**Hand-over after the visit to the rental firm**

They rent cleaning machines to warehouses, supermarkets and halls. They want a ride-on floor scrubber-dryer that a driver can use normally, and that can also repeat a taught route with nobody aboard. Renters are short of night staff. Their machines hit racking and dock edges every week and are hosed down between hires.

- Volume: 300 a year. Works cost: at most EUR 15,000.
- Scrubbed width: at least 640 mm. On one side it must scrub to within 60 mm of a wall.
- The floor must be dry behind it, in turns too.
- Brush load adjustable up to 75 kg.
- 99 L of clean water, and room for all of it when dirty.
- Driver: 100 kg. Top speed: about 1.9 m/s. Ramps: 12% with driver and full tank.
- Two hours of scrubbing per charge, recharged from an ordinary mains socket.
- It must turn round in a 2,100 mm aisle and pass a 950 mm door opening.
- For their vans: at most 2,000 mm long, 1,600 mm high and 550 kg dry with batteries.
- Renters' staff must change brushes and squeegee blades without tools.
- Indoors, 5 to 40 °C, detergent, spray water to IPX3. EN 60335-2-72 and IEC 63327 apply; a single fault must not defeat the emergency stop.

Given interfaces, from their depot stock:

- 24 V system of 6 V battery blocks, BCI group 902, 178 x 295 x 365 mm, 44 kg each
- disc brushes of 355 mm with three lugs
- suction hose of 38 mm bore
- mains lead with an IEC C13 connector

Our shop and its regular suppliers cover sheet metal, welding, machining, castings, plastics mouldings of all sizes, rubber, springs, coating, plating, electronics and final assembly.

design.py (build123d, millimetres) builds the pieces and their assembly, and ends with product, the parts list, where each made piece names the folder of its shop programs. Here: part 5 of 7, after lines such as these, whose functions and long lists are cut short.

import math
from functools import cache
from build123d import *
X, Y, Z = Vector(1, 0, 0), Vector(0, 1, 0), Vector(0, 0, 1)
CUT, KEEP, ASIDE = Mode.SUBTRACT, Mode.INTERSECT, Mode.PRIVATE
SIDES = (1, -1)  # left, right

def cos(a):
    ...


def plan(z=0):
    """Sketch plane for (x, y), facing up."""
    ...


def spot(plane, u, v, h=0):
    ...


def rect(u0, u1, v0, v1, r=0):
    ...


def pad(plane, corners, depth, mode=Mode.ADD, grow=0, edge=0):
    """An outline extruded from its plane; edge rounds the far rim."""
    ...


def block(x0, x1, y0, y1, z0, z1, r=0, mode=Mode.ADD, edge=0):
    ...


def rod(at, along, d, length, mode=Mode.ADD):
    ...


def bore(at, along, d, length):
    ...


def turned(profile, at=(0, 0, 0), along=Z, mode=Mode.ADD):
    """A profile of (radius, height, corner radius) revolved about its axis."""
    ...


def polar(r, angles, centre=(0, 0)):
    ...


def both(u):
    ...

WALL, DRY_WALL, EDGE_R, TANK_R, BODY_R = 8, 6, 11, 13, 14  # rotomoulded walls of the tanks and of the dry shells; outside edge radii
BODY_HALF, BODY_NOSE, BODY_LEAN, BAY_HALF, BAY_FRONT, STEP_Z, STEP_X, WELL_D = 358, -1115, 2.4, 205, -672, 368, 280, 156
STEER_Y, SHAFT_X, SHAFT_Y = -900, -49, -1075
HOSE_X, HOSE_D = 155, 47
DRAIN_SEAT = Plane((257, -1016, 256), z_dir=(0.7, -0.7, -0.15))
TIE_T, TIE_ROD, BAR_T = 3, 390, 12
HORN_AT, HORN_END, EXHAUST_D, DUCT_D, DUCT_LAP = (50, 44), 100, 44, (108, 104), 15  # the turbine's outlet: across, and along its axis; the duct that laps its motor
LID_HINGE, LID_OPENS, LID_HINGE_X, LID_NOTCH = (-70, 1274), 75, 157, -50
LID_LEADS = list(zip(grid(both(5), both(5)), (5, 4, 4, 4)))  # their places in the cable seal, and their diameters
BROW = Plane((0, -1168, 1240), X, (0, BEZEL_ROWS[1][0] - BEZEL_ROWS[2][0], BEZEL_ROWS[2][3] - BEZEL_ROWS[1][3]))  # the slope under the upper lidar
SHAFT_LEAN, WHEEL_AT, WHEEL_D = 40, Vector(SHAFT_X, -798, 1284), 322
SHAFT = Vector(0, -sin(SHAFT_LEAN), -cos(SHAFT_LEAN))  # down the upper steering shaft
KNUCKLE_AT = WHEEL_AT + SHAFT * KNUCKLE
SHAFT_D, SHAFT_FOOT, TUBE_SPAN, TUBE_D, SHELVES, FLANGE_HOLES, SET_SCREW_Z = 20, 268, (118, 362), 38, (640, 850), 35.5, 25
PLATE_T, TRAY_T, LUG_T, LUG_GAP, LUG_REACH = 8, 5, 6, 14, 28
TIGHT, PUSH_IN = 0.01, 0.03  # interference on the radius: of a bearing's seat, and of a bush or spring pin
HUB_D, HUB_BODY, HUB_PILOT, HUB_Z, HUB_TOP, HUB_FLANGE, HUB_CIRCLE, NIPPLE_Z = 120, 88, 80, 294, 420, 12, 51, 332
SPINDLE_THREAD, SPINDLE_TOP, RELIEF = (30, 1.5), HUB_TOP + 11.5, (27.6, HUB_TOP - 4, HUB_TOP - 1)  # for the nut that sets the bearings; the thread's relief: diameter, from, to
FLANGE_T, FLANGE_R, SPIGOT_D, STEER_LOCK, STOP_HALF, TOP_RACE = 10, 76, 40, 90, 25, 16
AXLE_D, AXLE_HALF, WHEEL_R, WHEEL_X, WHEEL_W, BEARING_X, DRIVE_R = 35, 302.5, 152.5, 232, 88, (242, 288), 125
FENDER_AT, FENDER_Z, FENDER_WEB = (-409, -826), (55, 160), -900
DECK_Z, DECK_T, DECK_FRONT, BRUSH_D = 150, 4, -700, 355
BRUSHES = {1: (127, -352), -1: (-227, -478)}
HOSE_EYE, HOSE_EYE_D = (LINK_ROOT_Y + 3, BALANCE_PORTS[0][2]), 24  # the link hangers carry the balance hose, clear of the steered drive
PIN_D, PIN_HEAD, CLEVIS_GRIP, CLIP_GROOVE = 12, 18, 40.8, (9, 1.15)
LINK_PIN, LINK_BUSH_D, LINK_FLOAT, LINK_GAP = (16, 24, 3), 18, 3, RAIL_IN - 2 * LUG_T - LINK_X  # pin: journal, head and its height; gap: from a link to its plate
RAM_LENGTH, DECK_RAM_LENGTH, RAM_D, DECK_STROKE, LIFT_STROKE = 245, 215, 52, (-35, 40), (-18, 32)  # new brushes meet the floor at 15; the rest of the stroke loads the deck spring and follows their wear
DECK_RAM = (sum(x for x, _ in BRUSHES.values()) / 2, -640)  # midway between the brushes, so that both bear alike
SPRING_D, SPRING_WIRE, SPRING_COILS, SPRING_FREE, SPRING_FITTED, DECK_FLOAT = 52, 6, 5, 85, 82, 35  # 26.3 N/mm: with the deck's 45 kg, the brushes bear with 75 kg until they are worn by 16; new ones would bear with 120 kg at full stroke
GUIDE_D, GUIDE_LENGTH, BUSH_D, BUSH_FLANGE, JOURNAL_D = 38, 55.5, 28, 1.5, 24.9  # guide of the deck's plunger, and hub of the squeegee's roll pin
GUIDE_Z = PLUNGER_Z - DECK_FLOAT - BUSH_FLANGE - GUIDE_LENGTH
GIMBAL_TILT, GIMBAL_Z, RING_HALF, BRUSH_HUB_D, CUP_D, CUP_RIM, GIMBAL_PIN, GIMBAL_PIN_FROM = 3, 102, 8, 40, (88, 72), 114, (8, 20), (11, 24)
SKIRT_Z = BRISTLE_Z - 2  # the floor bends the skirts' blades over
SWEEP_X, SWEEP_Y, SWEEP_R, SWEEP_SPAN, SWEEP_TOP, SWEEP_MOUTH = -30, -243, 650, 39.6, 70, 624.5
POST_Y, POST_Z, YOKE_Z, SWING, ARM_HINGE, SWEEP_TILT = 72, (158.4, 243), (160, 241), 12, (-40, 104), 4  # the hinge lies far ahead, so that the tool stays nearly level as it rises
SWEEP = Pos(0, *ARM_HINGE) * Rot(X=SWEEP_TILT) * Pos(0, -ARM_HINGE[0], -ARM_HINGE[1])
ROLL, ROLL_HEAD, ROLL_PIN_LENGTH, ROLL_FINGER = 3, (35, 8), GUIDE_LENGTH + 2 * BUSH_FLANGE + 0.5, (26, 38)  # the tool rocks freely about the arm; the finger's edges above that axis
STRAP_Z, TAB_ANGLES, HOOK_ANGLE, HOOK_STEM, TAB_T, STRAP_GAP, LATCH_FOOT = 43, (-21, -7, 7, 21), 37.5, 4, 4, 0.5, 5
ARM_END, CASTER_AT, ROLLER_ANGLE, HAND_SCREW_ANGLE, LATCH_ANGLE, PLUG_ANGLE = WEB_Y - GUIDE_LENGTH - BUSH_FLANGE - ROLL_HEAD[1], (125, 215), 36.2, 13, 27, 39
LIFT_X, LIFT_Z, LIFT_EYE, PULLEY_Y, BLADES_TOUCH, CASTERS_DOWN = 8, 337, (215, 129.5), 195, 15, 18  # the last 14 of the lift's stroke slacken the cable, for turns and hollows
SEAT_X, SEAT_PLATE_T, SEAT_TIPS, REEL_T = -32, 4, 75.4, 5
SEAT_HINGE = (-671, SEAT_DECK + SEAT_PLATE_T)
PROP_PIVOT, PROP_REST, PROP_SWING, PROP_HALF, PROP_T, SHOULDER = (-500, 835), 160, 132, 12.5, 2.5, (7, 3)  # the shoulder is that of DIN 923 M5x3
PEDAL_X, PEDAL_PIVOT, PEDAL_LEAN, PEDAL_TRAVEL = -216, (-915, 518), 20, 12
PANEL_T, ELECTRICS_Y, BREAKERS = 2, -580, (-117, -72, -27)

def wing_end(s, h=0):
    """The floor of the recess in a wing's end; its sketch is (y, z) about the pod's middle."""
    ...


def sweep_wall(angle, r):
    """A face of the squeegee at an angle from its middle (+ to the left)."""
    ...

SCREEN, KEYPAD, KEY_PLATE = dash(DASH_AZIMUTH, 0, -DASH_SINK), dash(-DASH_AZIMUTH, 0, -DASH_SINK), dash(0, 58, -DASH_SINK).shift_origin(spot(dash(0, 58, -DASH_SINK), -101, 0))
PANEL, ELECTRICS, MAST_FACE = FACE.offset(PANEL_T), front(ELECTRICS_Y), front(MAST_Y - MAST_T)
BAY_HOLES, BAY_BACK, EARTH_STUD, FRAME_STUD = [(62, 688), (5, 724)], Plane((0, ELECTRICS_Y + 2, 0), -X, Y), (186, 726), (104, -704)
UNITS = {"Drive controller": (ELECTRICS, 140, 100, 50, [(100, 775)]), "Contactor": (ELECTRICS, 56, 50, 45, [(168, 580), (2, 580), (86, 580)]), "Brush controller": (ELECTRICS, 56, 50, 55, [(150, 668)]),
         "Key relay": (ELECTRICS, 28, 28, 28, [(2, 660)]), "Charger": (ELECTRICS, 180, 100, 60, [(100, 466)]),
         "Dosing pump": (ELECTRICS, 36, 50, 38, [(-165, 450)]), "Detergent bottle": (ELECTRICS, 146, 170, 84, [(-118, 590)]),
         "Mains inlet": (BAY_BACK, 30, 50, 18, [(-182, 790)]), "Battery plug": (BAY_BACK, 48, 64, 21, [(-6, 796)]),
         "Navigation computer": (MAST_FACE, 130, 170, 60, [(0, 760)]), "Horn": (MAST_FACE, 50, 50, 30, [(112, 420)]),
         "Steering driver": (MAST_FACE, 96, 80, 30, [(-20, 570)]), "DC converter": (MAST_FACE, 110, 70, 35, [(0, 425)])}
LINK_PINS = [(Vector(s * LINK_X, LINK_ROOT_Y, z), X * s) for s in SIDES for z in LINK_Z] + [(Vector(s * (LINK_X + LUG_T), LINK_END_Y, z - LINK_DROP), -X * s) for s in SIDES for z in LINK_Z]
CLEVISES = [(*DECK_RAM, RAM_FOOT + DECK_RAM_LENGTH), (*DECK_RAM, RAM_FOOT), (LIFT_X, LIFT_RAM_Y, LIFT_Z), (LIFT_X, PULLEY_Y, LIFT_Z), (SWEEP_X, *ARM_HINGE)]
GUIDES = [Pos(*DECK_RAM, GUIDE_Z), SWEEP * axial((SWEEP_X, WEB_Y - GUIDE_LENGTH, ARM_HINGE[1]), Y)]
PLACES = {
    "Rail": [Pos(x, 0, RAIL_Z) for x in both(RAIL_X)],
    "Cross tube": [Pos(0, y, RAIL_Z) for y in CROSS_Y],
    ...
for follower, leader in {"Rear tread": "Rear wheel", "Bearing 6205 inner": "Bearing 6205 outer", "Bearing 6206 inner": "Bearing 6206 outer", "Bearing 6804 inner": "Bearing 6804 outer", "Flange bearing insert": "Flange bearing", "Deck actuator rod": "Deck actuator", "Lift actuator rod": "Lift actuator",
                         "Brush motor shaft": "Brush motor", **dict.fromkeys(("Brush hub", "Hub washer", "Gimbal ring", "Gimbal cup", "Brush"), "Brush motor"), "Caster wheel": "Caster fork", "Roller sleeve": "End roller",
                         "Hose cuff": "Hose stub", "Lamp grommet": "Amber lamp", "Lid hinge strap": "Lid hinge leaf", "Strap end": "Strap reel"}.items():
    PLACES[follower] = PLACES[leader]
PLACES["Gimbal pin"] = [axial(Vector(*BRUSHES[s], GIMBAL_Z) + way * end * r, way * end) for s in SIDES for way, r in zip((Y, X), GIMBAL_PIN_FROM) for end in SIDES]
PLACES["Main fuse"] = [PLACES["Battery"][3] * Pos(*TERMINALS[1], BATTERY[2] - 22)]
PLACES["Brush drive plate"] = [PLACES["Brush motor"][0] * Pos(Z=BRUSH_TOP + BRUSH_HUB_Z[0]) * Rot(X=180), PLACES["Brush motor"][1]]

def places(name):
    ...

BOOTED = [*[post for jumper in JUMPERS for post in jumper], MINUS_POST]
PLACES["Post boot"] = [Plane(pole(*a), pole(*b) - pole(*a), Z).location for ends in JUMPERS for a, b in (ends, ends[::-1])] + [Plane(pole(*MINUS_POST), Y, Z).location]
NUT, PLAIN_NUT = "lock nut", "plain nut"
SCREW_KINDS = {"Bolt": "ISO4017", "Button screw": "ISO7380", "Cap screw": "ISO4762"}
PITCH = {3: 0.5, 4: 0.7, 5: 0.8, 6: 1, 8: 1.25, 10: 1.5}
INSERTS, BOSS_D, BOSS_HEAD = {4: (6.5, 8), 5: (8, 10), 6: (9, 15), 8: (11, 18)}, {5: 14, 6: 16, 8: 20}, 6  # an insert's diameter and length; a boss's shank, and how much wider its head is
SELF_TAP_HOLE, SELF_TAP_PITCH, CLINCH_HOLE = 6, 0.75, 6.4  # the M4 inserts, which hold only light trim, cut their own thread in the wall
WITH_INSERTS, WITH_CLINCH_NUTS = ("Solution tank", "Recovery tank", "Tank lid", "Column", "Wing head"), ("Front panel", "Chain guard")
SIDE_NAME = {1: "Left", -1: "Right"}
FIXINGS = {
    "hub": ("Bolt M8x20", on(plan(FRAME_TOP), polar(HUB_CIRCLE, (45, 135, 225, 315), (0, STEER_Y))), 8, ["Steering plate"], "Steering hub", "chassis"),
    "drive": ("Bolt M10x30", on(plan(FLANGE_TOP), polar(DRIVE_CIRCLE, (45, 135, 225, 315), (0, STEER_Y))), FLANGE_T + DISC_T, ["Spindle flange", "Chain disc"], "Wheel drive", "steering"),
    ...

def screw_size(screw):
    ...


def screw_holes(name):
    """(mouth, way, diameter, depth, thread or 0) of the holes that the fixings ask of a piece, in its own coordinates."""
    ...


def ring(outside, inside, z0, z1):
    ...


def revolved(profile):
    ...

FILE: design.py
def make_e_clip():
    with BuildPart() as p:
        turned(rect(CLIP_GROOVE[0] / 2, 9.25, 0, 1.1))
        block(-3.8, 3.8, 0, 10, 0, 1.1, mode=CUT)
    return p.part


def bush(bore_d, outside, flange_d, flange_t):
    return revolved([(bore_d / 2, -flange_t), (flange_d / 2, -flange_t), (flange_d / 2, 0), (outside / 2, 0), (outside / 2, LUG_T), (bore_d / 2, LUG_T)])


def make_link_bush():
    return bush(LINK_PIN[0] + 0.1, LINK_BUSH_D + 2 * PUSH_IN, 24, 0.8)


def make_yoke_bush():
    return bush(25, BUSH_D + 2 * PUSH_IN, 35, BUSH_FLANGE)


def make_cable_grommet():
    return bush(6.4, 14.6, 20, 2)


def make_small_grommet():
    return bush(26, 30.6, 36, 2)


def make_hanger_grommet():
    return bush(20, HOSE_EYE_D + 0.6, 30, 2)


def make_cable_seal():
    """Closes round each of the lid's four leads."""
    with BuildPart() as p:
        turned([(0, -2), (18, -2), (18, 0), (15.9, 0), (15.9, DRY_WALL), (0, DRY_WALL)])
        for at, d in LID_LEADS:
            bore((*at, -2), Z, d, DRY_WALL + 2)
    return p.part


def make_large_grommet():
    return bush(36, 40.6, 46, 2)


def make_cord_grip():
    with BuildPart() as p:
        block(-10, 10, -10, 10, 0, 2, 2)
        rod((-3, 0, 7), X, 11, 6)
        bore((-3, 0, 7), X, 6.4, 6)
    return p.part


HEX = {5: (8, 3.5, 4.7), 6: (10, 4, 5.2), 8: (13, 5.3, 6.8), 10: (16, 6.4, 8.4)}  # across flats, bolt head, nut


def hexagon(d, z0, z1):
    pad(plan(z0), polar(HEX[d][0] / 2 / cos(30), range(0, 360, 60)), z1 - z0)


def make_screw(name):
    d, length = screw_size(name)
    with BuildPart() as p:
        turned([(0, -length), (d / 2 - 0.5, -length), (d / 2, 0.5 - length), (d / 2, 0), (0, 0)])
        if "Bolt" in name:
            hexagon(d, 0, HEX[d][1])
        elif "Ring" in name:
            turned([(0, 0), (11, 0), (10, 6, 2), (0, 7)])
            add(Pos(0, -11, 4) * Solid.make_torus(13, 1.5))
        elif "Thumb" in name:
            turned([(0, 0), (5, 0), (5, 7.5), (10, 7.5, 0.5), (10, 11.5, 0.5), (0, 11.5)])
        elif "Shoulder" in name:
            turned([(0, -SHOULDER[1]), (SHOULDER[0] / 2, -SHOULDER[1]), (SHOULDER[0] / 2, 0), (5.5, 0), (5.5, 2.7, 0.5), (0, 2.7)])
            block(-6, 6, -0.6, 0.6, 1.4, 3, mode=CUT)
        else:
            r, h = ({3: 2.85, 4: 3.8, 5: 4.75, 6: 5.25, 8: 7}[d], 0.55 * d) if "Button" in name else (2.75, d)
            turned([(0, 0), (r, 0), (r, h, (0.8 if "Button" in name else 0.1) * h), (0, h)])
            pad(plan(h / 2), polar(0.36 * d, range(0, 360, 60)), h, CUT)
    return p.part


def make_plain_nut(d):
    with BuildPart() as p:
        hexagon(d, 0, HEX[d][2])
        bore((0, 0, 0), Z, d, 10)
    return p.part


def make_clinch_nut():
    return revolved([(2.5, -0.9), (CLINCH_HOLE / 2, -0.9), (CLINCH_HOLE / 2, 0), (4.35, 0), (4.35, 2), (2.5, 2)])


def make_lock_nut(d):
    with BuildPart() as p:
        hexagon(d, 0, HEX[d][2])
        rod((0, 0, 0), Z, HEX[d][0] - 1, HEX[d][2] + 0.3 * d)
        bore((0, 0, 0), Z, d, 20)
    return p.part


def make_weld_boss(d):
    """It is spun and pressed on its conical head until that lies flush, and welds over cone and shank. It is blind, so the shell stays tight."""
    (seat, length), r, head = INSERTS[d], BOSS_D[d] / 2, BOSS_HEAD / 2
    return revolved([(seat / 2, 0), (r + head, 0), (r, -head), (r, -length - 3, 1), (0, -length - 3), (0, -length), (seat / 2, -length)])


def make_insert(d):
    outer, length = INSERTS[d]
    return ring(outer, d, -length, 0)


# ---------------------------------------------------------------- parts list
SLATE, WHITE, BLACK, RED, YELLOW, AMBER = "#4d5b6a plastic", "#eceef0 plastic", "#1c1c1e plastic", "#c4201c plastic", "#f2c814 plastic", "#ff7a14 plastic"
GRAPHITE, SLATE_COAT, BLACK_COAT, ZINC, BRIGHT = "#38393b plastic", "#4d5b6a paint", "#222224 paint", "zinc steel", "stainless steel"
STEEL, HIGH_STEEL, STAINLESS = "mild steel S235", "structural steel S355", "stainless steel 304"
FRAME = ["Rail", "Cross tube", "Steering plate", "Nose cheek", "Steering stop", "Rear plate", "Battery tray", "Axle plate", "Rear axle", "Link hanger", "Actuator hanger", "Lug", "Swing post", "Guard stay", "Front guard", "Bumper wrap", "Bumper top",
         "Fender bracket", "Fender skid", "Guard rib", "Bearing shelf", "Shoe post", "Deck post"]
# (material, finish): the pieces made of it
MADE = {
    ("HDPE", SLATE): ["Solution tank", "Tank lid", "Column", "Wing head"],
    ("HDPE", WHITE): ["Recovery tank"],
    ("HDPE", BLACK): ["Battery box"],
    ("ABS", WHITE): ["Front cover"],
    ("ABS", SLATE): ["Detergent door", "Left camera pod", "Right camera pod", "Lid grip"],
    ("ABS", GRAPHITE): ["Bezel", "Arm rest"],
    ("rubber EPDM", SLATE.replace("plastic", "rubber")): ["Steering boss"],
    (STEEL, BLACK_COAT): [*FRAME, "Left wheel guard", "Right wheel guard", "Mast", "Mast rib", "Mast shelf", "Tube gusset", "Column tube", "Deck plate", "Deck tower", "Deck rib", "Guide tube", "Link", "Link tube", "Roll stop", "Lift eye", "Roll pin", "Left skirt top", "Left skirt wall", "Right skirt top", "Right skirt wall",
                          "Swing yoke", "Yoke lug", "Trailing arm", "Arm plate", "Squeegee carrier", "Carrier web", "Strap hook", "Lidar hood", "Floor plate"],
    (STEEL, SLATE_COAT): ["Seat plate", "Reel bracket", "Front panel", "Corner cover", "Turbine cover", "Cooling duct", "Beacon plate", "Key plate"],
    (STEEL, ZINC): ["Bearing spacer", "End washer", "Steering hub", "Spindle flange", "Chain disc", "Chain guard", "Sensor bracket", "Lower shaft", "Upper shaft", "Link pin", "Clevis pin", "Left skirt backing", "Right skirt backing", "Brush hub",
                    "Brush drive plate", "Fender sleeve", "Roller sleeve", "Electrical plate", "Splash shield", "Tank tie", "Seat prop", "Deck plunger", "Gimbal cup"],
    ("PP", BLACK): ["Battery bar"],
    (HIGH_STEEL, ZINC): ["Spindle"],
    ("spring steel", ZINC): ["Deck spring"],
    (STAINLESS, BRIGHT): ["Apron strap", "Left skirt strip", "Right skirt strip", "Squeegee top", "Squeegee rear wall", "Squeegee front wall", "Rear strap", "Short strap", "Front strap", "Blade tab", "Blade hook", "Hose stub", "Water spout"],
    ("rubber NR", "#c8281e rubber"): ["Left skirt blade", "Right skirt blade", "Rear blade"],
    ("rubber NBR", "#8c8f92 rubber"): ["Front blade"],
    ("rubber EPDM", "black rubber"): ["Deck apron", "Floor mat", "End plug"],
    ("foam", "black rubber"): ["Turbine gasket"],
    ("acetal (POM)", BLACK): ["Fender roller", "End roller", "Pulley", "Chain shoe", "Deck slider", "Gimbal ring"],
    ("FR4", "green plastic"): ["Main board"],
}
WHEEL_DRIVE = "wheel drive motor 24 V 780 W, geared 21:1, with spring brake, encoder and polyurethane tyre 250 x 80"
STEERING_MOTOR = "hollow-shaft planetary gear motor 24 V 60 W, 12 Nm and 25 Nm peak, 40 rpm, back-drivable"
BRUSH_MOTOR = "right-angle gear motor 24 V 373 W, 180 rpm"
DECK_ACTUATOR, LIFT_ACTUATOR = "linear screw actuator 24 V 1500 N, stroke 75, with limit switches", "linear screw actuator 24 V 500 N, stroke 50, with limit switches"
LATCH = "over-centre draw latch clip with keeper, stainless, screw-on"
U_JOINT, REAR_WHEEL, BEACON = "universal joint, bores 20", "polyurethane wheel 305 x 88", "LED beacon 24 V 3 W, amber"
# name: (sold as, finish, material, grams)
BOUGHT = {
    "Rear wheel": (REAR_WHEEL, BLACK, "aluminium A356", 2900), "Rear tread": (REAR_WHEEL, "#77787a plastic", "polyurethane", 3000),
    "Bearing 6205 outer": ("BEARING 6205",), "Bearing 6205 inner": ("BEARING 6205",), "Bearing 6804 outer": ("BEARING 6804",), "Bearing 6804 inner": ("BEARING 6804",),
    "Bearing 6206 outer": ("sealed ball bearing 6206", "steel", "steel", 120), "Bearing 6206 inner": ("sealed ball bearing 6206", "steel", "steel", 80),
    "Taper cup": ("taper roller bearing 30207", "steel", "steel", 115), "Taper cone": ("taper roller bearing 30207", "steel", "steel", 215),
    "Shaft seal": ("rotary shaft seal 45 x 75 x 8", "black rubber", "rubber NBR", 35), "Grease nipple": ("grease nipple DIN 71412 M6", ZINC, "steel", 3),
    "Spindle nut": ("self-locking slotted shaft nut M30x1.5", ZINC, "steel", 55),
    "Wheel drive": (WHEEL_DRIVE, BLACK_COAT, "steel", 21000), "Drive wheel": (WHEEL_DRIVE, "#77787a plastic", "polyurethane", 6000),
    "Pinion": ("sprocket ANSI 40, 12 teeth, bore 20", "blackened steel", "steel", 210), "Chain": ("roller chain ANSI 40, 61 links, one of them cranked", "blackened steel", "steel", 480),
    "Flange bearing": ("two-bolt flange bearing, bore 20", BLACK_COAT, "cast iron", 210), "Flange bearing insert": ("two-bolt flange bearing, bore 20", "steel", "steel", 90),
    "Lower yoke": (U_JOINT, "blackened steel", "steel", 190), "Upper yoke": (U_JOINT, "blackened steel", "steel", 190), "Joint cross": (U_JOINT, "steel", "steel", 40),
    "Steering motor": (STEERING_MOTOR, BLACK_COAT, "aluminium", 2600), "Steering motor hub": (STEERING_MOTOR, "steel", "steel", 430),
    "Steering wheel": ("steering wheel 322, bore 20", BLACK, "polyurethane", 1200),
    "Angle sensor": ("absolute magnetic angle sensor 5 V", BLACK, "PA6", 30), "Magnet": ("disc magnet N42 6 x 4, magnetised across its diameter", "chrome", "NdFeB", 0.9),
    "Deck actuator": (DECK_ACTUATOR, BLACK, "aluminium", 1300), "Deck actuator rod": (DECK_ACTUATOR, BRIGHT, "stainless steel", 350),
    "Lift actuator": (LIFT_ACTUATOR, BLACK, "aluminium", 1000), "Lift actuator rod": (LIFT_ACTUATOR, BRIGHT, "stainless steel", 350),
    "Actuator clip": ("saddle clamp 52", BLACK, "PA6", 40),
    "Brush motor": (BRUSH_MOTOR, "#1d4a94 paint", "aluminium", 9500), "Brush motor shaft": (BRUSH_MOTOR, "steel", "steel", 240),
    "Brush": ("disc brush 355, three lugs", BLACK, "PP", 1600), "Hub washer": ("washer ISO 7094 9 x 28 x 3", BRIGHT, "stainless steel", 13), "Gimbal pin": ("coiled spring pin ISO 8750 8x20, stainless", BRIGHT, "stainless steel", 5),
    "Star knob": ("star knob M8", YELLOW, "PA6", 45), "Cross knob": ("cross knob M8", YELLOW, "PA6", 40), "Hand screw": ("T-knob M8", YELLOW, "PA6", 35),
    "Caster fork": ("fixed castor 60, M8", ZINC, "steel", 150), "Caster wheel": ("fixed castor 60, M8", "#77787a plastic", "polyurethane", 70),
    "Strap latch": (LATCH, BRIGHT, "stainless steel", 55), "Latch keeper": (LATCH, BRIGHT, "stainless steel", 15), "Hose cuff": ("hose cuff 38", BLACK, "TPE", 45),
    "Thumb screw M5x10": ("knurled thumb screw DIN 464 M5x10, stainless", BRIGHT, "stainless steel", 15),
    "Front bristles": ("nylon strip brush 54", BLACK, "PA6", 420), "Left wheel bristles": ("nylon strip brush 41, left", BLACK, "PA6", 50), "Right wheel bristles": ("nylon strip brush 41, right", BLACK, "PA6", 50),
    "Seat": ("vinyl seat on a steel pan, with seat switch 24 V 2 A", "#262626 plastic", "vinyl", 7500),
    "Seat hinge leaf": ("piano hinge 380", SLATE_COAT, "steel", 220), "Seat hinge strap": ("piano hinge 380", SLATE_COAT, "steel", 190),
    "Lid hinge leaf": ("torque hinge 7 Nm with an angled strap, stop at 75 deg", SLATE, "zinc", 260), "Lid hinge strap": ("torque hinge 7 Nm with an angled strap, stop at 75 deg", SLATE, "zinc", 140),
    "Pedal base": ("two-channel Hall-effect throttle pedal 5 V with return spring", BLACK, "aluminium", 520), "Pedal": ("two-channel Hall-effect throttle pedal 5 V with return spring", BLACK, "PA6", 230),
    "Strap reel": ("retractable barrier strap", BLACK, "ABS", 330), "Strap end": ("retractable barrier strap", YELLOW, "PA6", 20),
    "Lidar": ("2D safety lidar 12 V 5 W", BLACK, "PC", 250), "Camera": ("camera module 5 V 2 W", BLACK, "aluminium", 40), "Depth camera": ("3D depth camera 12 V 6 W", BLACK, "aluminium", 140),
    "Side depth camera": ("time-of-flight depth camera module 5 V 1 W", BLACK, "aluminium", 13),
    "Amber lamp": ("LED marker lamp 24 V 0.5 W, for a grommet", AMBER, "PC", 10), "Lamp grommet": ("lamp grommet 15 x 19", "black rubber", "rubber EPDM", 2),
    "Stop button": ("emergency stop button M22, two break contacts, 24 V 6 A", RED, "PA6", 50), "Key switch": ("key switch M22, 24 V 6 A", "chrome", "zinc", 70), "Panel nut": ("panel nut M22", BLACK, "PA6", 3),
    "Touchscreen": ("touchscreen 7 inch, 12 V 6 W", BLACK, "glass", 350), "Keypad": ("membrane keypad 12 V, CAN", "#2c3138 plastic", "PC", 190),
    "Beacon base": (BEACON, GRAPHITE, "ABS", 90), "Beacon lens": (BEACON, AMBER, "PC", 40),
    "Start button": ("start and pause button 24 V 1 A", GRAPHITE, "PA6", 30), "Breaker strip": ("three push-button circuit breakers 24 V, 15 A, 30 A and 50 A", BRIGHT, "steel", 140),
    "Filler cap": ("vented filler cap on a spin-weld neck 70", BLACK, "HDPE", 110), "Drain plug": ("push-in drain plug 20", BLACK, "PP", 15),
    "Solution valve": ("solenoid valve 24 V 8 W with hand valve and filter", BLACK, "PP", 380), "Turbine": ("bypass vacuum turbine 24 V 560 W, with a tangential outlet", ZINC, "steel", 2900), "Exhaust hose": ("sound-damping exhaust hose 38", BLACK, "TPE", 260),
    "Float cage": ("ball float shut-off in its cage, push-in elbow 50", BLACK, "PP", 90),
    "Lid gasket": (f"push-on EPDM foam edge seal for a wall of {WALL}", "black rubber", "foam", 70),
    "Float grommet": ("top-hat tank grommet 50 x 56", "black rubber", "rubber EPDM", 9), "Tank elbow": ("push-in hose elbow 20 x 16", BLACK, "PP", 10), "Vent nipple": ("push-in hose nipple 20 x 10", BLACK, "PP", 6),
    "Level switch": ("push-in float switch 20, 24 V 0.5 A", BLACK, "PP", 20), "Tank nipple": ("push-in hose nipple 20 x 16", BLACK, "PP", 7), "Hanger grommet": ("push-in grommet 20 x 24", "black rubber", "rubber EPDM", 2),
    "Drain elbow": ("weld-in tank elbow with hose spigot 38", BLACK, "HDPE", 40), "Hose clamp": ("worm-drive hose clip 32 to 50", BRIGHT, "stainless steel", 25),
    "Tie rod": (f"ROD M10x{TIE_ROD}",), "Rod nut": ("ISO7040 M10",), "Weld nut": ("hexagon weld nut DIN 929 M10", BLACK_COAT, "steel", 10), "Cable clamp": ("saddle clip for a cable of 14", BLACK, "PA6", 8),
    "Suction hose": ("corrugated suction hose 38 with cuffs", BLACK, "TPE", 450), "Drain hose": ("corrugated drain hose 38 with pinch cuff and cap", BLACK, "TPE", 700), "Hose clip": ("hose clip 47", BLACK, "PA6", 25),
    "Cuff clip": ("hose clip 42", BLACK, "PA6", 25), "Loom clamp": ("saddle clip for a loom of 20", BLACK, "PA6", 10),
    "Battery": ("AGM battery 6 V 310 Ah, BCI group 902", "#3a3d42 plastic", "lead", 44000),
    "Drive controller": ("traction controller 24 V 140 A, CAN, with a key-switch input", BLACK, "aluminium", 900), "Contactor": ("contactor 24 V 150 A, with a mirror contact", BLACK, "steel", 380), "Main fuse": ("fuse 150 A on a covered battery post clip", BLACK, "PA6", 90),
    "Post boot": ("insulating boot for a battery post", "black rubber", "rubber EPDM", 12),
    "Battery plug": ("two-pole battery connector 175 A with pull handle", RED, "PC", 260), "Key relay": ("relay 24 V 40 A", BLACK, "PA6", 35), "Horn": ("electronic horn 24 V 5 W", BLACK, "ABS", 80),
    "Brush controller": ("DC motor controller 24 V 80 A, with current reading and a key-switch input, CAN", BLACK, "aluminium", 300), "Mains inlet": ("mains inlet IEC C14 with fuse 6.3 A", BLACK, "PA6", 40),
    "Charger": ("on-board battery charger 24 V 25 A, isolated and fused, with a drive-inhibit relay contact", "aluminium", "aluminium", 2200), "Dosing pump": ("dosing pump 24 V 6 W", BLACK, "PP", 160), "Detergent bottle": ("detergent bottle 2 L in its holder", WHITE, "HDPE", 260),
    "Navigation computer": ("navigation computer 12 V 40 W with modem, inertial sensor, two CAN ports and a safety controller with two relay contacts", "aluminium", "aluminium", 1900),
    "Steering driver": ("servo driver 24 V 10 A, CAN, with a logic supply of 12 V", BLACK, "aluminium", 300), "DC converter": ("isolated DC converter 24 V to 12 V, 100 W", "aluminium", "aluminium", 380),
    "Port plug": ("push-in blanking grommet 48 x 20 with a pull tab", "black rubber", "rubber EPDM", 12),
    "Cable seal": ("push-in sealing grommet 30, four holes", "black rubber", "rubber EPDM", 6),
    "Cable grommet": ("push-in grommet 6 x 14", "black rubber", "rubber EPDM", 1), "Small grommet": ("push-in grommet 26 x 30", "black rubber", "rubber EPDM", 2),
    "Large grommet": ("push-in grommet 36 x 40", "black rubber", "rubber EPDM", 3), "Tank grommet": ("top-hat tank grommet 20 x 26", "black rubber", "rubber EPDM", 4), "Cord grip": ("self-adhesive cord grip for 4 to 6", BLACK, "PA6", 2),
    "Shoulder screw M5x10": ("shoulder screw DIN 923 M5x3, stainless, precoated", BRIGHT, "stainless steel", 4), "Ring screw M5x8": ("thumb screw M5x8 with a folding ring", "chrome", "stainless steel", 22),
    "Plain nut": ("ISO4032 M5 stainless", BRIGHT, "stainless steel"), "Washer M6": ("ISO7089 M6 stainless", BRIGHT, "stainless steel"), "Clinch nut": ("CLINCH M5",), "Standoff": ("STANDOFF M3x10",), "Cross pin": ("spring pin ISO 8752 6x36", "blackened steel", "steel", 5), "E clip": ("DIN6799 9",), "Set screw": ("ISO4026 M5x5",),
    "Link bush": ("flanged plain bush 16 x 18 x 6.8", "#c9b88a plastic", "acetal (POM)", 1), "Yoke bush": ("flanged plain bush 25 x 28 x 7.5", "#c9b88a plastic", "acetal (POM)", 2),
}
# Threads that no fixing stands for: (male, diameter, pitch, from, to)
OWN_THREADS = {**dict.fromkeys(("Star knob", "Cross knob"), [(False, 8, 1.25, (0, 0, 0), (0, 0, 32))]), "Hand screw": [(False, 8, 1.25, (0, 0, 0), (0, 0, 28))], "Panel nut": [(False, 22, 1, (0, 0, 0), (0, 0, 5))],
               "Spindle nut": [(False, *SPINDLE_THREAD, (0, 0, 0), (0, 0, 10.9))], "Flange bearing insert": [(False, 5, 0.8, (0, -15, SET_SCREW_Z), (0, -10, SET_SCREW_Z))],
               "Shoulder screw M5x10": [(True, 5, 0.8, (0, 0, -SHOULDER[1]), (0, 0, -10))], "Ring screw M5x8": [(True, 5, 0.8, (0, 0, 0), (0, 0, -8))], "Thumb screw M5x10": [(True, 5, 0.8, (0, 0, 0), (0, 0, -10))],
               "Weld nut": [(False, 10, 1.5, (0, 0, 0), (0, 0, HEX[10][2]))], "Grease nipple": [(True, 6, 1, (0, 0, 0), (0, 0, -5.5))], "Tie rod": [(True, 10, 1.5, (0, 0, 0), (0, 0, -TIE_ROD))], "Stop button": [(True, 22, 1, (0, 0, 0), (0, 0, -32))], "Key switch": [(True, 22, 1, (0, 0, 0), (0, 0, -30))]}

FASTENERS = {}  # name: the fixing that each copy belongs to
for key, fixing in FIXINGS.items():
    screw, heads, grip, _, into, _ = fixing
    d = screw_size(screw)[0]
    kind, size = screw.rsplit(" ", 1)
    if kind in SCREW_KINDS:  # with a patch of threadlocker
        BOUGHT[screw] = (f"{SCREW_KINDS[kind]} {size} A2 precoated", BRIGHT, "stainless steel") if kind == "Button screw" else (f"{SCREW_KINDS[kind]} {size} precoated",)
    kit = {screw: Location()}
    if into == NUT:
        kit[f"Lock nut M{d:g}"], BOUGHT[f"Lock nut M{d:g}"] = Pos(Z=-grip) * Rot(X=180), (f"ISO7040 M{d:g} stainless", BRIGHT, "stainless steel")
    if into == PLAIN_NUT:
        kit["Plain nut"] = Pos(Z=-grip) * Rot(X=180)
    if into in WITH_CLINCH_NUTS:
        kit["Clinch nut"] = Pos(Z=-grip - PANEL_T) * Rot(X=180)
    if into in WITH_INSERTS:
        insert, sold_as = f"Insert M{d:g}", f"blind spin-weld boss with a conical head and a moulded-in brass insert M{d:g}" if d in BOSS_D else f"self-tapping threaded insert M{d:g}"
        kit[insert], BOUGHT[insert] = Pos(Z=-grip), (sold_as, "brass", "brass", round(d * d / 12, 1))
        OWN_THREADS[insert] = [(False, d, PITCH[d], (0, 0, 0), (0, 0, -INSERTS[d][1]))]
        if d in BOSS_D:
            kit[f"Weld boss M{d:g}"], BOUGHT[f"Weld boss M{d:g}"] = Pos(Z=-grip), (sold_as, SLATE, "HDPE", round(d * d / 13, 1))
        else:
            OWN_THREADS[insert].append((True, INSERTS[d][0], -SELF_TAP_PITCH, (0, 0, 0), (0, 0, -INSERTS[d][1])))
    for name, offset in kit.items():
        FASTENERS.setdefault(name, []).extend([key] * len(heads))
        PLACES.setdefault(name, []).extend(head * offset for head in heads)


def xyz(v):
    return [round(c, 5) for c in Vector(v)]


def parts_list():
    found = {name: {"folder": name.lower().replace(" ", "_"), "material": material, "finish": finish} for (material, finish), names in MADE.items() for name in names}
    for name, row in BOUGHT.items():
        found[name] = dict(zip(("bought", "finish", "material", "grams"), row))
        threads = OWN_THREADS.get(name, []) + [(False, d, PITCH[d], at, at + way * depth) for at, way, _, depth, d in screw_holes(name) if d]
        if threads:
            found[name]["threads"] = [{"male": male, "d": d, "pitch": pitch, "from": xyz(a), "to": xyz(b)} for male, d, pitch, a, b in threads]
    for name in ("Suction hose", "Drain hose"):
        found[name]["tube"] = HOSE_D
    found["Exhaust hose"]["tube"] = EXHAUST_D
    return found


def copies(*names):
    """The copies of these pieces; "Lug-2" is that one alone."""
    return [copy for name in names for copy in ([name] if "-" in name else [f"{name}-{k + 1}" for k in range(len(places(name)))])]


def some(name, *numbers):
    return [f"{name}-{k}" for k in numbers]


def kit_of(key, kind=""):
    """The screws, nuts and inserts of a fixing, or those whose name begins with kind."""
    return [f"{name}-{k + 1}" for name, keys in FASTENERS.items() if name.startswith(kind) for k, own in enumerate(keys) if own == key]


def place_of(copy):
    name, number = copy.rsplit("-", 1)
    return places(name)[int(number) - 1]


def axis_of(copy):
    return Plane(place_of(copy)).z_dir


# ---------------------------------------------------------------- bodies and joints
def skirt(s):
    return [f"{SIDE_NAME[s]} skirt {part}" for part in ("top", "wall", "blade", "backing", "strip")]


SQUEEGEE_TOOL = ["Squeegee top", "Squeegee rear wall", "Squeegee front wall", "Hose stub", "Rear blade", "Front blade", "Rear strap", "Short strap", "Front strap", "Strap latch", "Latch keeper", "Blade tab", "Blade hook", "Hose cuff",
                 "Roller sleeve", "End plug"]
BODIES = {
    "chassis": copies("Rail"),
    "steering": copies("Spindle", "Spindle flange", "Chain disc", "Wheel drive", "Taper cone", "Bearing 6206 inner", "Spindle nut", "Magnet"),
    "drive wheel": copies("Drive wheel"),
    "lower shaft": copies("Lower shaft", "Pinion", "Steering motor hub", "Flange bearing insert", "Set screw", "Lower yoke") + some("Cross pin", 1, 2, 3),
    "cross": copies("Joint cross"),
    "upper shaft": copies("Upper shaft", "Upper yoke", "Steering wheel", "Bearing 6804 inner") + some("Cross pin", 4, 5),
    "left wheel": copies("Rear wheel-1", "Rear tread-1") + some("Bearing 6205 outer", 1, 2),
    "right wheel": copies("Rear wheel-2", "Rear tread-2") + some("Bearing 6205 outer", 3, 4),
    **{f"{n} links": [f"Link tube-{k}", *some("Link", k, k + 2), *some("Link bush", k, k + 2, k + 4, k + 6)] for k, n in ((1, "lower"), (2, "upper"))},
    "deck": copies("Deck plate", "Deck tower", "Deck rib", "Deck slider", "Washer M6", "Guide tube-1", "Deck spring", "Brush motor", "Deck apron", "Apron strap", "Water spout", *skirt(1), *skirt(-1))
    + some("Star knob", 1, 2, 3, 4) + some("Link pin", 5, 6, 7, 8) + some("Yoke bush", 3, 4),
    "plunger": copies("Deck plunger", "Lug-1", "Lug-2", "Clevis pin-2", "E clip-2", "End washer-4"),
    "deck actuator": copies("Deck actuator"),
    "deck rod": copies("Deck actuator rod"),
    **{f"{n} {body}": [*[f"{name}-{k}" for name in names], *some("Gimbal pin", *[4 * k - back for back in pins])] for k, n in ((1, "left"), (2, "right"))
       for body, names, pins in (("brush", ("Brush motor shaft", "Brush hub", "Hub washer"), (3, 2)), ("gimbal", ["Gimbal ring"], ()), ("brush plate", ("Gimbal cup", "Brush drive plate", "Brush"), (1, 0)))},
    "fender roller": copies("Fender roller"),
    "yoke": copies("Swing yoke", "Yoke lug", "Yoke bush-1", "Yoke bush-2", "Clevis pin-5", "E clip-5"),
    "squeegee arm": copies("Trailing arm", "Roll stop", "Lift eye", "Roll pin", "End washer-5"),
    "squeegee": copies("Arm plate", "Guide tube-2", "Yoke bush-5", "Yoke bush-6", "Squeegee carrier", "Carrier web", "Caster fork", "Hand screw", "Cross knob", *SQUEEGEE_TOOL),
    "lift rod": copies("Lift actuator rod"),
    "pulley": copies("Pulley"),
    **{f"{n} {name.lower()}": [f"{name}-{k}"] for name, order in (("Caster wheel", (1, 2)), ("End roller", (1, 2))) for k, n in zip(order, ("left", "right"))},
    "lid": copies("Tank lid", "Lid hinge strap", "Beacon plate", "Beacon base", "Beacon lens", "Stop button-2", "Panel nut-2", "Amber lamp-3", "Amber lamp-4", "Lamp grommet-3", "Lamp grommet-4", "Start button", "Lid grip", "Cable seal"),
    "seat": copies("Seat plate", "Seat", "Seat hinge strap", "Reel bracket", "Strap reel", "Strap end", "Cord grip-5", "Cord grip-6"),
    "seat prop": copies("Seat prop"),
    "pedal": copies("Pedal"),
}
for key, fixing in FIXINGS.items():
    BODIES[fixing[5]] += kit_of(key)


def joint(name, on_body, moves, at, axis, span=None, kind="hinge", **more):
    return {"name": name, "type": kind, "on": on_body, "moves": moves, "at": xyz(at), "axis": xyz(axis), **({"range": list(span)} if span else {}), **more}


def on_sweep(*point):
    return (SWEEP * Pos(*point)).position


JOINTS = [
    joint("steering", "chassis", "steering", (0, STEER_Y, HUB_Z), Z, both(-STEER_LOCK)),
    joint("traction", "steering", "drive wheel", (0, STEER_Y, DRIVE_R), X),
    joint("lower shaft", "chassis", "lower shaft", (SHAFT_X, SHAFT_Y, SHELVES[1]), Z),
    joint("cross", "lower shaft", "cross", KNUCKLE_AT, X),
    joint("steering wheel", "chassis", "upper shaft", WHEEL_AT + SHAFT * TUBE_SPAN[0], -SHAFT),
    *[joint(f"{n.lower()} wheel", "chassis", f"{n.lower()} wheel", (s * BEARING_X[0], 0, WHEEL_R), X) for s, n in SIDE_NAME.items()],
    joint("deck actuator", "chassis", "deck actuator", CLEVISES[0], X),
    joint("deck lift", "deck actuator", "deck rod", CLEVISES[1], -Z, DECK_STROKE, "slide", after={"deck float": 0}),

    *[joint(name, "chassis", name, LINK_PINS[k][0], X) for k, name in enumerate(("lower links", "upper links"))],
    joint("deck", "lower links", "deck", LINK_PINS[4][0], X),
    joint("deck float", "deck", "plunger", (*DECK_RAM, GUIDE_Z + GUIDE_LENGTH / 2), -Z, (0, DECK_FLOAT), "slide", after={"deck lift": SKIRT_Z}),
    *[joint(f"{n.lower()} brush", "deck", f"{n.lower()} brush", (*BRUSHES[s], DECK_Z), Z) for s, n in SIDE_NAME.items()],
    *[joint(f"{n.lower()} {moves}", f"{n.lower()} {base}", f"{n.lower()} {moves}", (*BRUSHES[s], GIMBAL_Z), axis, both(-GIMBAL_TILT), holds_by="load")
      for s, n in SIDE_NAME.items() for base, moves, axis in (("brush", "gimbal", Y), ("gimbal", "brush plate", X))],
    joint("fender roller", "chassis", "fender roller", (*FENDER_AT, FENDER_Z[0]), Z),
    joint("squeegee swing", "chassis", "yoke", (SWEEP_X, POST_Y, YOKE_Z[0]), Z, (-SWING, SWING), holds_by="load"),
    joint("squeegee lift", "chassis", "lift rod", CLEVISES[2], Y, LIFT_STROKE, "slide"),
    joint("squeegee", "yoke", "squeegee arm", CLEVISES[4], X, [-SWEEP_TILT * end / CASTERS_DOWN for end in LIFT_STROKE[::-1]]),
    joint("squeegee roll", "squeegee arm", "squeegee", (GUIDES[1] * Pos(Z=GUIDE_LENGTH / 2)).position, Plane(GUIDES[1]).z_dir, (-ROLL, ROLL), holds_by="load", after={"squeegee lift": LIFT_STROKE[0]}),
    joint("pulley", "chassis", "pulley", CLEVISES[3], X),
    *[joint(f"{n} caster", "squeegee", f"{n} caster wheel", (at * Pos(Z=30)).position, X) for at, n in zip(places("Caster fork"), ("left", "right"))],
    *[joint(f"{n} end roller", "squeegee", f"{n} end roller", at.position, Plane(at).z_dir) for at, n in zip(places("End roller"), ("left", "right"))],
    joint("lid", "chassis", "lid", (0, *LID_HINGE), X, (0, LID_OPENS), holds_by=["Lid hinge leaf-1", "Lid hinge strap-1"]),
    joint("seat", "chassis", "seat", (0, *SEAT_HINGE), X, (0, SEAT_TIPS), holds_by="hand"),  # a hand tips it, and then the seat prop holds it
    joint("seat prop", "chassis", "seat prop", (1.5 - BAY_HALF, *PROP_PIVOT), X, (0, PROP_SWING), holds_by="hand", after={"seat": SEAT_TIPS}),
    joint("pedal", "chassis", "pedal", (PEDAL_X, *PEDAL_PIVOT), X, (0, PEDAL_TRAVEL), holds_by="hand"),  # a foot presses it, and a spring inside the unit returns it
]
LOOPS = [{"between": ["cross", "upper shaft"], "at": xyz(KNUCKLE_AT + SHAFT.cross(X) * 14.5), "axis": xyz(SHAFT.cross(X))}, {"between": ["deck rod", "plunger"], "at": xyz(CLEVISES[1]), "axis": xyz(X)},
         {"between": ["upper links", "deck"], "at": xyz(LINK_PINS[5][0]), "axis": xyz(X)}]
STOPS = [{"joint": name, "at": at, "between": copies(*between)} for name, ends, between in (
    ("steering", both(STEER_LOCK), ("Spindle flange", "Steering stop")),
    ("deck lift", DECK_STROKE, ("Deck actuator rod", "Deck actuator")), ("squeegee lift", LIFT_STROKE, ("Lift actuator rod", "Lift actuator")), ("squeegee swing", both(SWING), ("Swing yoke", "Rear axle")),
    ("deck float", [0], ("End washer-4", "Yoke bush-3")), ("deck float", [DECK_FLOAT], ("Deck plunger", "Yoke bush-4")), ("squeegee roll", both(ROLL), ("Arm plate", "Roll stop")),
    *[(f"{n} {moves}", both(GIMBAL_TILT), (f"Gimbal ring-{k}", f"{other}-{k}")) for k, n in ((1, "left"), (2, "right")) for moves, other in (("gimbal", "Brush hub"), ("brush plate", "Gimbal cup"))],
    ("lid", [0], ("Tank lid", "Lid gasket")), ("lid", [LID_OPENS], ("Lid hinge strap-1", "Lid hinge leaf-1")), ("seat", [0], ("Seat plate", "Solution tank")), ("seat", [SEAT_TIPS], ("Seat", "Steering wheel")),
    ("seat prop", [0], ("Seat prop", kit_of("seat prop", "Shoulder")[1])), ("seat prop", [PROP_SWING], ("Seat prop", "Seat plate")), ("pedal", (0, PEDAL_TRAVEL), ("Pedal", "Pedal base"))) for at in ends]
DRIVES = [
    {"joint": "traction", "by": copies("Wheel drive", "Drive wheel"), "rated": 46, "peak": 150, "speed": 870, "brake": True},
    {"joint": "steering", "by": copies("Steering motor", "Steering motor hub"), "rated": 41, "peak": 85, "speed": 60},
    {"joint": "deck lift", "by": copies("Deck actuator", "Deck actuator rod"), "rated": 1500, "peak": 1500, "speed": 16, "brake": True},
    {"joint": "squeegee lift", "by": copies("Lift actuator", "Lift actuator rod"), "rated": 500, "peak": 500, "speed": 16, "brake": True},
    *[{"joint": f"{n} brush", "by": [f"Brush motor-{k}", f"Brush motor shaft-{k}"], "rated": 17.3, "peak": 40, "speed": 1080} for k, n in ((1, "left"), (2, "right"))],
]


def joined(how, *pairs):
    """Each of the first's copies to the second's copy of the same number, or to its only one."""
    return [[a, b, how] for one, other in pairs for a, b in zip(copies(*one.split(", ")), copies(*other.split(", ")) * 20)]


JOINS = [
    # MIG fillets in a jig; the squeegee's walls and the spouts are TIG welded, the walls in stitches, so that they keep their curve
    *joined("weld", ("Cross tube", "Rail-1"), ("Cross tube", "Rail-2"), ("Rail, Nose cheek, Steering stop, Bearing shelf, Shoe post", "Steering plate"), ("Bearing shelf", "Nose cheek-2"),
            ("Rail", "Rear plate"), ("Rail, Weld nut", "Battery tray"), ("Axle plate", "Rail"), ("Axle plate", "Rear axle"), ("Link hanger", "Rail"),
            ("Actuator hanger, Deck post", "Cross tube-1"), ("Lug-3, Lug-4", "Cross tube-2"), ("Lug-5, Lug-6, Swing post", "Rear plate"), ("Guard stay", "Rail"), ("Guard stay, Guard rib, Bumper wrap, Fender bracket", "Front guard"), ("Guard rib", "Fender bracket"), ("Splash shield", "Electrical plate"), ("Cooling duct", "Turbine cover"),
            ("Bumper top", "Bumper wrap"), ("Fender skid", "Fender bracket"), ("Mast rib, Mast shelf, Tube gusset", "Mast"), ("Tube gusset", "Column tube"), ("Spindle", "Spindle flange"), ("Deck tower, Deck rib, Guide tube-1, Water spout", "Deck plate"),
            ("Lug-1, Lug-2", "Deck plunger"), ("Link", "Link tube"), ("Guide tube-2", "Arm plate"), ("Blade tab, Blade hook", "Squeegee rear wall"),
            ("Left skirt wall", "Left skirt top"), ("Right skirt wall", "Right skirt top"), ("Gimbal cup", "Brush drive plate"), ("Yoke lug", "Swing yoke"), ("Roll stop, Roll pin", "Trailing arm"), ("Lift eye", "Roll stop"),
            ("Carrier web", "Squeegee carrier"), ("Squeegee rear wall, Squeegee front wall, Hose stub", "Squeegee top")),
    *joined("press", ("Bearing 6205 outer-1, Bearing 6205 outer-2", "Rear wheel-1"), ("Bearing 6205 outer-3, Bearing 6205 outer-4", "Rear wheel-2"), ("Bearing 6206 outer, Taper cup, Shaft seal", "Steering hub"),
            ("Bearing 6804 outer, Steering boss", "Column tube"), ("Cross pin-1, Cross pin-2, Cross pin-3", "Lower shaft"), ("Cross pin-4, Cross pin-5", "Upper shaft"), ("Link bush", "Link"),
            *[(f"Gimbal pin-{k + 1}", f"{('Brush hub', 'Gimbal cup')[k // 2 % 2]}-{k // 4 + 1}") for k in range(8)],
            ("Yoke bush-1, Yoke bush-2", "Swing yoke"), ("Yoke bush-3, Yoke bush-4", "Guide tube-1"), ("Yoke bush-5, Yoke bush-6", "Guide tube-2"), ("Hose cuff", "Hose stub"),
            ("Cable seal, Lamp grommet-3, Lamp grommet-4", "Tank lid"), ("Cable grommet, Small grommet-1", "Steering plate"), ("Hanger grommet", "Link hanger"), ("Small grommet-2", "Turbine cover"), ("Port plug", "Front panel"), ("Large grommet-1, Large grommet-2, Large grommet-3", "Mast"),
            ("Large grommet-4, Large grommet-5, Standoff", "Electrical plate"), (", ".join(some("Tank grommet", 1, 2, 3, 4, 5, 7, 8)), "Solution tank"),
            ("Drain plug, Tank nipple, Tank elbow, Level switch, Vent nipple", ", ".join(some("Tank grommet", 1, 3, 4, 5, 6, 7, 8))), ("Suction hose, Lid gasket, Float grommet, Tank grommet-6", "Recovery tank"), ("Float cage", "Float grommet"),
            ("Lamp grommet-1, Lamp grommet-2", "Wing head"), ("Amber lamp", "Lamp grommet"), ("Drain hose", "Drain elbow"), ("Exhaust hose", "Turbine")),
    *[[boot, f"Battery-{battery}", "press"] for boot, (battery, _) in zip(copies("Post boot"), BOOTED)],
    *joined("weld", ("Filler cap", "Solution tank"), ("Drain elbow", "Recovery tank")),  # polyethylene to polyethylene, by friction and by hot plate
    *joined("clamp", ("Hose clamp", "Drain hose"), ("Main fuse", "Battery-4")),
    *[[boss, f"{fixing[4]}-1", "weld"] for key, fixing in FIXINGS.items() for boss in kit_of(key, "Weld boss")],
    *[[nut, f"{fixing[4]}-1", "press"] for key, fixing in FIXINGS.items() for nut in kit_of(key, "Clinch")],
    *joined("clamp", ("Actuator clip", "Lift actuator")),  # it only cradles the actuator, whose pin takes the pull
    *joined("rests", ("Battery box", "Battery tray"), ("Battery", "Battery box")),
    *joined("glue", ("Magnet", "Spindle"), ("Turbine gasket", "Turbine"), ("Floor mat", "Floor plate"), ("End plug", "Squeegee top"), ("Bearing 6804 inner", "Upper shaft"),
            ("Cord grip-1, Cord grip-2", "Cross tube"), ("Cord grip-3", "Steering plate"), ("Cord grip-4", "Mast"), ("Cord grip-5, Cord grip-6", "Seat plate")),
    *joined("snap", ("Brush", "Brush drive plate")),
]


# ---------------------------------------------------------------- order of assembly
def put(way, travel, *names, **more):
    return [{"put": [n for name in names for n in ([name] if name[0] == "@" else copies(name))], "from": xyz(way), "travel": travel, **more}]


def led(moves, *names):
    """Pieces that come by several straight moves, listed from their place outward."""
    return [{"put": [n for name in names for n in ([name] if name[0] == "@" else copies(name))], "path": [xyz(move) for move in moves]}]


def axially(s, travel, *names, then=()):
    """Copies that come along their own axis, those of one direction in one step."""
    ways = {}
    for copy in copies(*names):
        ways.setdefault(tuple(xyz(axis_of(copy) * s)), []).append(copy)
    return [step for way, alike in ways.items() for step in (led([Vector(way) * travel, *then], *alike) if then else put(way, travel, *alike))]


def screwed(*keys, then=(), nuts_then=()):
    return [step for key in keys for step in axially(1, screw_size(FIXINGS[key][0])[1] + 5, *kit_of(key, FIXINGS[key][0]), then=then) + axially(1, 16, *kit_of(key, ("Lock nut", "Plain nut")), then=nuts_then)]


def pinned(k):
    return axially(-1, 50, f"Clevis pin-{k}") + put(-Plane(place_of(f"E clip-{k}")).y_dir, 20, f"E clip-{k}")


def built(name, way, travel, first, *steps):
    """A group that is built aside on its first pieces, and then put in."""
    return [{"group": name, "steps": [{"put": copies(*first.split(", "))}, *[step for more in steps for step in more]]}, *(put(way, travel, f"@{name}") if travel else led(way, f"@{name}"))]


def inserts(shell):
    return [step for key, fixing in FIXINGS.items() if fixing[4] == shell for step in axially(1, 25, *kit_of(key, ("Insert", "Weld boss")))]


def bearing(size, k, way):
    return put(way, 30, f"Bearing {size} outer-{k}", f"Bearing {size} inner-{k}")


def units_on(plane):
    return [step for name, row in UNITS.items() if row[0] is plane for step in put(plane.z_dir, 100, name) + screwed(name)]


def wheel_steps(s):
    k, n, out = (3 - s) // 2, SIDE_NAME[s], X * s
    return [*built(f"{n} wheel", out, 120, f"Rear wheel-{k}, Rear tread-{k}", bearing(6205, 2 * k - 1, -out), put(out, 70, f"Bearing spacer-{k}"), bearing(6205, 2 * k, out)), *put(out, 30, f"End washer-{k}"),
            *built(f"{n} guard", -Z, 260, f"{n} wheel guard", put(out - Y, 30, f"{n} wheel bristles"), screwed(f"{n} wheel bristles")), *screwed(f"{n} wheel guard", then=[-Z * 250], nuts_then=[-Z * 250])]


def gimbal_steps(k):
    inner = built(f"brush hub {k}", Z, 40, f"Brush hub-{k}", put(-Z, 30, f"Gimbal ring-{k}"), axially(1, 30, *some("Gimbal pin", 4 * k - 3, 4 * k - 2)))
    return built(f"gimbal {k}", -Z, 60, f"Brush drive plate-{k}", put(Z, 20, f"Gimbal cup-{k}"), inner, axially(1, 25, *some("Gimbal pin", 4 * k - 1, 4 * k)))


def skirt_steps(s):
    top, wall, blade, backing, face = skirt(s)
    return built(f"{SIDE_NAME[s]} skirt", X * s, 150, top, put(-Z, 30, wall), put(-Z, 100, blade), put(-Z, 80, backing), put(X * s, 20, face), screwed(f"{SIDE_NAME[s]} skirt strip", f"{SIDE_NAME[s]} skirt curve"))


def hooked_on(s, strap):
    """A strap slides under its hook, and then swings in over the tabs."""
    seat = Plane(SWEEP * sweep_wall(s * HOOK_ANGLE, SWEEP_R).location)
    return [{**led([seat.x_dir * -s * 7, seat.z_dir * 30], strap)[0], "turn": {"at": xyz(spot(seat, -s * HOOK_STEM, 0)), "axis": xyz(seat.y_dir), "angle": -s * 4}}]


def pod_steps(s):
    n, out = SIDE_NAME[s], wing_end(s).z_dir * s
    return built(f"{n} pod", out, 40, f"{n} camera pod", put(out, 30, f"Camera-{(5 - s) // 2}", f"Side depth camera-{(3 - s) // 2}"), screwed(f"{n} camera", f"{n} depth camera")) + screwed(f"{n} pod")


ORDER = [
    # the frame, in its welding jig
    {"put": ["Rail-1"]}, *put(-X, 50, "Cross tube"), *put(-X, 50, "Rail-2"), *put(Z, 100, "Steering plate", "Rear plate", "Battery tray"), *put(X, 50, "Axle plate-1"), *put(-X, 50, "Axle plate-2"), *put(X, 620, "Rear axle"),
    *put(Y - Z, 60, "Nose cheek"), *put(Y, 30, "Bearing shelf"), *put(-Z, 60, "Steering stop", "Shoe post", "Link hanger", "Guard stay", "Lug-5", "Lug-6", "Swing post", "Weld nut", "Deck post"), *put(-Y, 40, "Actuator hanger"), *put(Y, 40, "Lug-3", "Lug-4"), *put(-Y, 300, "Front guard"), *put(-Y, 200, "Bumper wrap"), *put(Z, 50, "Bumper top"),
    *put(-X, 100, "Fender bracket"), *put(-Z, 40, "Fender skid"), *put(X + Y, 30, "Guard rib"),
    # grommets, cord grips and the frame's earth stud
    *axially(-1, 20, "Cable grommet", "Small grommet-1", "Hanger grommet"), *put(-Z, 20, "Cord grip-1", "Cord grip-2", "Cord grip-3", "Cable clamp", "Loom clamp"), *screwed("frame earth", "cable clamp", "loom clamps"),
    # steered drive
    *put(Y, 70, "Flange bearing-1", "Flange bearing insert-1"), *screwed("foot bearing", then=[-Z * 60, Y * 200, -Z * 300], nuts_then=[Y * 60, -Z * 400]),
    *built("hub", -Z, 150, "Steering hub", put(-Z, 40, "Taper cup", "Taper cone"), put(-Z, 20, "Shaft seal"), axially(1, 15, "Grease nipple")), *screwed("hub"),
    *built("drive", -Z, 400, "Wheel drive, Drive wheel", put(Z, 20, "Chain disc"), built("spindle", Z, 30, "Spindle flange", put(Z, 30, "Spindle")), screwed("drive")),
    *bearing(6206, 1, Z), *put(Z, 30, "Spindle nut"), *put(Z, 20, "Magnet"),
    *built("sensor", Z, 80, "Sensor bracket", put(-Z, 30, "Angle sensor"), screwed("angle sensor")), *screwed("sensor bracket"),
    # squeegee lift
    *led([-Z * 80, -Y * 200, -Z * 300], "Lift actuator", "Lift actuator rod"), *pinned(3), *put(-Z, 80, "Actuator clip"), *screwed("actuator clip"), *put(-Z, 60, "Pulley"), *pinned(4),
    *put(-Z, 60, "Front bristles"), *screwed("front bristles"), *built("fender", -X, 100, "Fender roller", put(Z, 120, "Fender sleeve")), *screwed("fender"),
    # scrub deck
    *built("deck", -Z, 450, "Deck plate", put(Z, 40, "Deck tower", "Guide tube-1"), put(-Z, 40, "Water spout", "Deck rib"), axially(-1, 15, "Yoke bush-3", "Yoke bush-4"), put(Z, 30, "Deck slider"), put(Z, 10, "Washer M6"), screwed("deck slider"),
           put(Z, 60, "Deck spring"), built("plunger", Z, 110, "Deck plunger", put(Z, 20, "Lug-1", "Lug-2")), put(-Z, 20, "End washer-4"), screwed("plunger"),
           *[put(Z, 80, f"Brush motor-{k}", f"Brush motor shaft-{k}") for k in (1, 2)], screwed("brush motors"),
           gimbal_steps(1), gimbal_steps(2), put(-Z, 20, "Hub washer"), screwed("Left brush hub", "Right brush hub", "Left skirt studs", "Right skirt studs"),
           put(-Y, 20, "Deck apron"), put(-Y, 20, "Apron strap"), screwed("deck apron"), put(Z, 60, "Deck actuator", "Deck actuator rod"), pinned(2),
           *[built(f"links {k}", -Y, 60, f"Link tube-{k}", put(X, 20, f"Link-{k}"), put(-X, 20, f"Link-{k + 2}"), axially(-1, 15, *some("Link bush", k, k + 2, k + 4, k + 6))) for k in (1, 2)],
           axially(-1, 22, *some("Link pin", 5, 6, 7, 8)), screwed("deck pins")),
    *axially(-1, 22, *some("Link pin", 1, 2, 3, 4)), *screwed("frame pins"), *pinned(1),
    # squeegee
    *built("yoke", -Z, 120, "Swing yoke", put(Y - Z, 30, "Yoke lug"), axially(-1, 15, "Yoke bush-1", "Yoke bush-2")), *led([-Z * 8, Y * 10, X * 100, -Z * 200], "End washer-3"), *screwed("swing post"),
    *built("arm", -Z, 200, "Trailing arm", put(Z, 40, "Roll stop"), put(Z + X, 40, "Lift eye"), axially(1, 30, "Roll pin")), *pinned(5),
    *built("carrier", Plane(SWEEP).y_dir, 300, "Squeegee carrier", put(Z, 60, "Carrier web"),
           built("arm plate", -Plane(SWEEP).y_dir, 60, "Arm plate", axially(-1, 20, "Guide tube-2"), axially(-1, 15, "Yoke bush-5", "Yoke bush-6"), screwed("tilt knob")), screwed("tilt bolt"), axially(1, 40, "Cross knob"),
           *[put(-Z, 40, f"Caster fork-{k}", f"Caster wheel-{k}") for k in (1, 2)], screwed("casters")), *axially(1, 20, "End washer-5"), *screwed("roll pin"),
    *built("tool", -Plane(SWEEP).z_dir, 80, "Squeegee top", axially(1, 30, "Hose stub"), screwed("hand screws"), axially(-1, 50, "Squeegee rear wall", "Squeegee front wall"), axially(1, 20, "Blade tab", "Blade hook"),
           axially(-1, 70, "End plug"), axially(-1, 80, "Front blade"), axially(-1, 60, "Front strap"), screwed("front strap"), [{"put": ["Rear blade-1"], "in_place": "wound"}], hooked_on(-1, "Rear strap"), hooked_on(1, "Short strap"),
           put(Plane(SWEEP * sweep_wall(LATCH_ANGLE, 0).location).z_dir, 30, "Strap latch", "Latch keeper"), screwed("strap latch", "latch keeper"), axially(1, 30, "Roller sleeve"), axially(1, 50, "End roller"),
           screwed("end rollers")), *axially(1, 35, "Hand screw"), *axially(1, 40, "Hose cuff"),
    # tanks, batteries and electrics
    *built("solution tank", Z, 800, "Solution tank", inserts("Solution tank"), put(Z, 30, "Filler cap"), axially(1, 20, *some("Tank grommet", 1, 2, 3, 4, 5, 7, 8)), put(DRAIN_SEAT.z_dir, 30, "Drain plug")),
    *screwed("body front", "body rear"), *[step for s, fitting in zip(SIDES, ("Tank nipple", "Tank elbow")) for step in led([-X * s * 46, -Z * 300], fitting)], *led([X * 66, -Z * 100], "Level switch-1"),
    *led([-X * 20, -Z * 300], "Solution valve"), *screwed("valve", then=[-Z * 300]),
    *built("electrics", [Y * 100, Z * 500], None, "Electrical plate", put(-Y, 20, "Splash shield"), put(Y, 20, "Standoff", "Large grommet-4", "Large grommet-5"), put(-Y, 30, "Main board"), screwed("main board"), units_on(ELECTRICS), units_on(BAY_BACK), screwed("earth")),
    *screwed("electrical plate"), *led([Z * 160, Y * 60, Z * 500], "Battery box"), *led([Z * 8, Y * 1, Z * 600], "Battery-1", "Battery-3"), *put(Z, 600, "Battery-2", "Battery-4"),
    *put(Z, 200, "Battery bar"), *put(Z, 200, "Main fuse", "Post boot"), *put(Z, 400, "Tie rod"), *put(Z, 30, "End washer-7"), *axially(1, 30, "Rod nut"),
    *built("recovery tank", Z, 800, "Recovery tank", inserts("Recovery tank"), led([Y * 40, Z * 260], "Float grommet"), led([Y * 40, Z * 260], "Float cage"), axially(1, 20, "Tank grommet-6"), axially(1, 70, "Level switch-2"),
           put(-Z, 20, "Drain elbow"), built("turbine", -Y, 220, "Turbine", put(Y, 20, "Turbine gasket")), screwed("turbine"),
           [{"put": ["Lid gasket-1"], "in_place": "opened"}],
           axially(1, 70, "Hose clip", "Cuff clip"), screwed("hose clips")), *screwed("recovery tank"), {"put": ["Exhaust hose-1"], "in_place": "threaded"},
    *built("turbine cover", -Y, 60, "Turbine cover", put(Y, 30, "Cooling duct"), axially(-1, 20, "Small grommet-2")), *screwed("turbine cover"), *put(Z - Y, 100, "Tank tie"), *screwed("tank tie", "tie ends"), *axially(1, 30, "Vent nipple"),
    *wheel_steps(1), *wheel_steps(-1), *screwed("rear wheels"),
    # mast, steering shafts and head
    *put(Z, 60, "Lidar-1"), *screwed("low lidar"),
    *built("mast", Z, 300, "Mast", put(Z - Y, 40, "Mast rib"), put(Y, 60, "Mast shelf", "Tube gusset"), put(X.cross(SHAFT), 60, "Column tube"), bearing(6804, 1, -SHAFT), bearing(6804, 2, SHAFT), put(-SHAFT, 360, "Upper shaft"),
           led([SHAFT * 32, X.cross(SHAFT) * 20, X * 60, Y * 200], "Upper yoke", "Joint cross", "Lower yoke"), axially(-1, 45, "Cross pin-4"), put(Y, 100, "Flange bearing-2", "Flange bearing insert-2"), screwed("top bearing"),
           put(Y, 100, "Steering motor", "Steering motor hub"), screwed("steering motor"), put(-Z, 700, "Lower shaft"), put(-X, 200, "Cross pin-2", "Cross pin-3"), put(-Y, 100, "Set screw-2"), units_on(MAST_FACE),
           axially(-1, 20, *some("Large grommet", 1, 2, 3)), put(-Y, 20, "Cord grip-4")), *screwed("mast", "mast foot"),
    *put(-Z, 110, "Pinion"), *put(-Y, 200, "Cross pin-1", "Set screw-1"), {"put": ["Chain-1"], "in_place": "wound"}, *put(-Z, 100, "Chain shoe"), *put(-Z, 100, "End washer-6"), *screwed("chain shoe"),
    *built("chain guard", [Y * 2, -Z * 90, -X * 500], None, "Chain guard", axially(1, 10, *kit_of("chain guard", "Clinch"))), *screwed("chain guard"),
    *built("column", Y, 200, "Column", inserts("Column"), put(X, 20, "Strap hook-1"), put(-X, 20, "Strap hook-2"), screwed("strap hooks")), *screwed("column"),
    *built("head", -SHAFT, 350, "Wing head", inserts("Wing head"), axially(1, 30, "Lamp grommet-1", "Lamp grommet-2"), axially(1, 30, "Amber lamp-1", "Amber lamp-2"), pod_steps(1), pod_steps(-1), put(SCREEN.z_dir, 30, "Touchscreen"), screwed("screen", "dash"),
           built("keypad", KEYPAD.z_dir, 50, "Keypad", axially(1, 40, "Stop button-1"), axially(-1, 35, "Panel nut-1")), screwed("keypad"),
           built("key plate", KEY_PLATE.z_dir, 50, "Key plate", axially(1, 40, "Key switch"), axially(-1, 35, "Panel nut-3")), screwed("key plate")), *screwed("head"),
    *put(-Y, 260, "Front cover"), *screwed("cover"),
    *built("bezel", -Y, 160, "Bezel", put(-Y, 80, "Camera-1", "Depth camera"), screwed("front camera", "depth camera"), axially(1, 80, "Lidar-2"), screwed("top lidar"), put(BROW.z_dir, 40, "Lidar hood"), screwed("lidar hood")),
    *screwed("bezel"), *put(-SHAFT, 170, "Steering boss"), *put(-SHAFT, 60, "Steering wheel"), *axially(-1, 45, "Cross pin-5"),
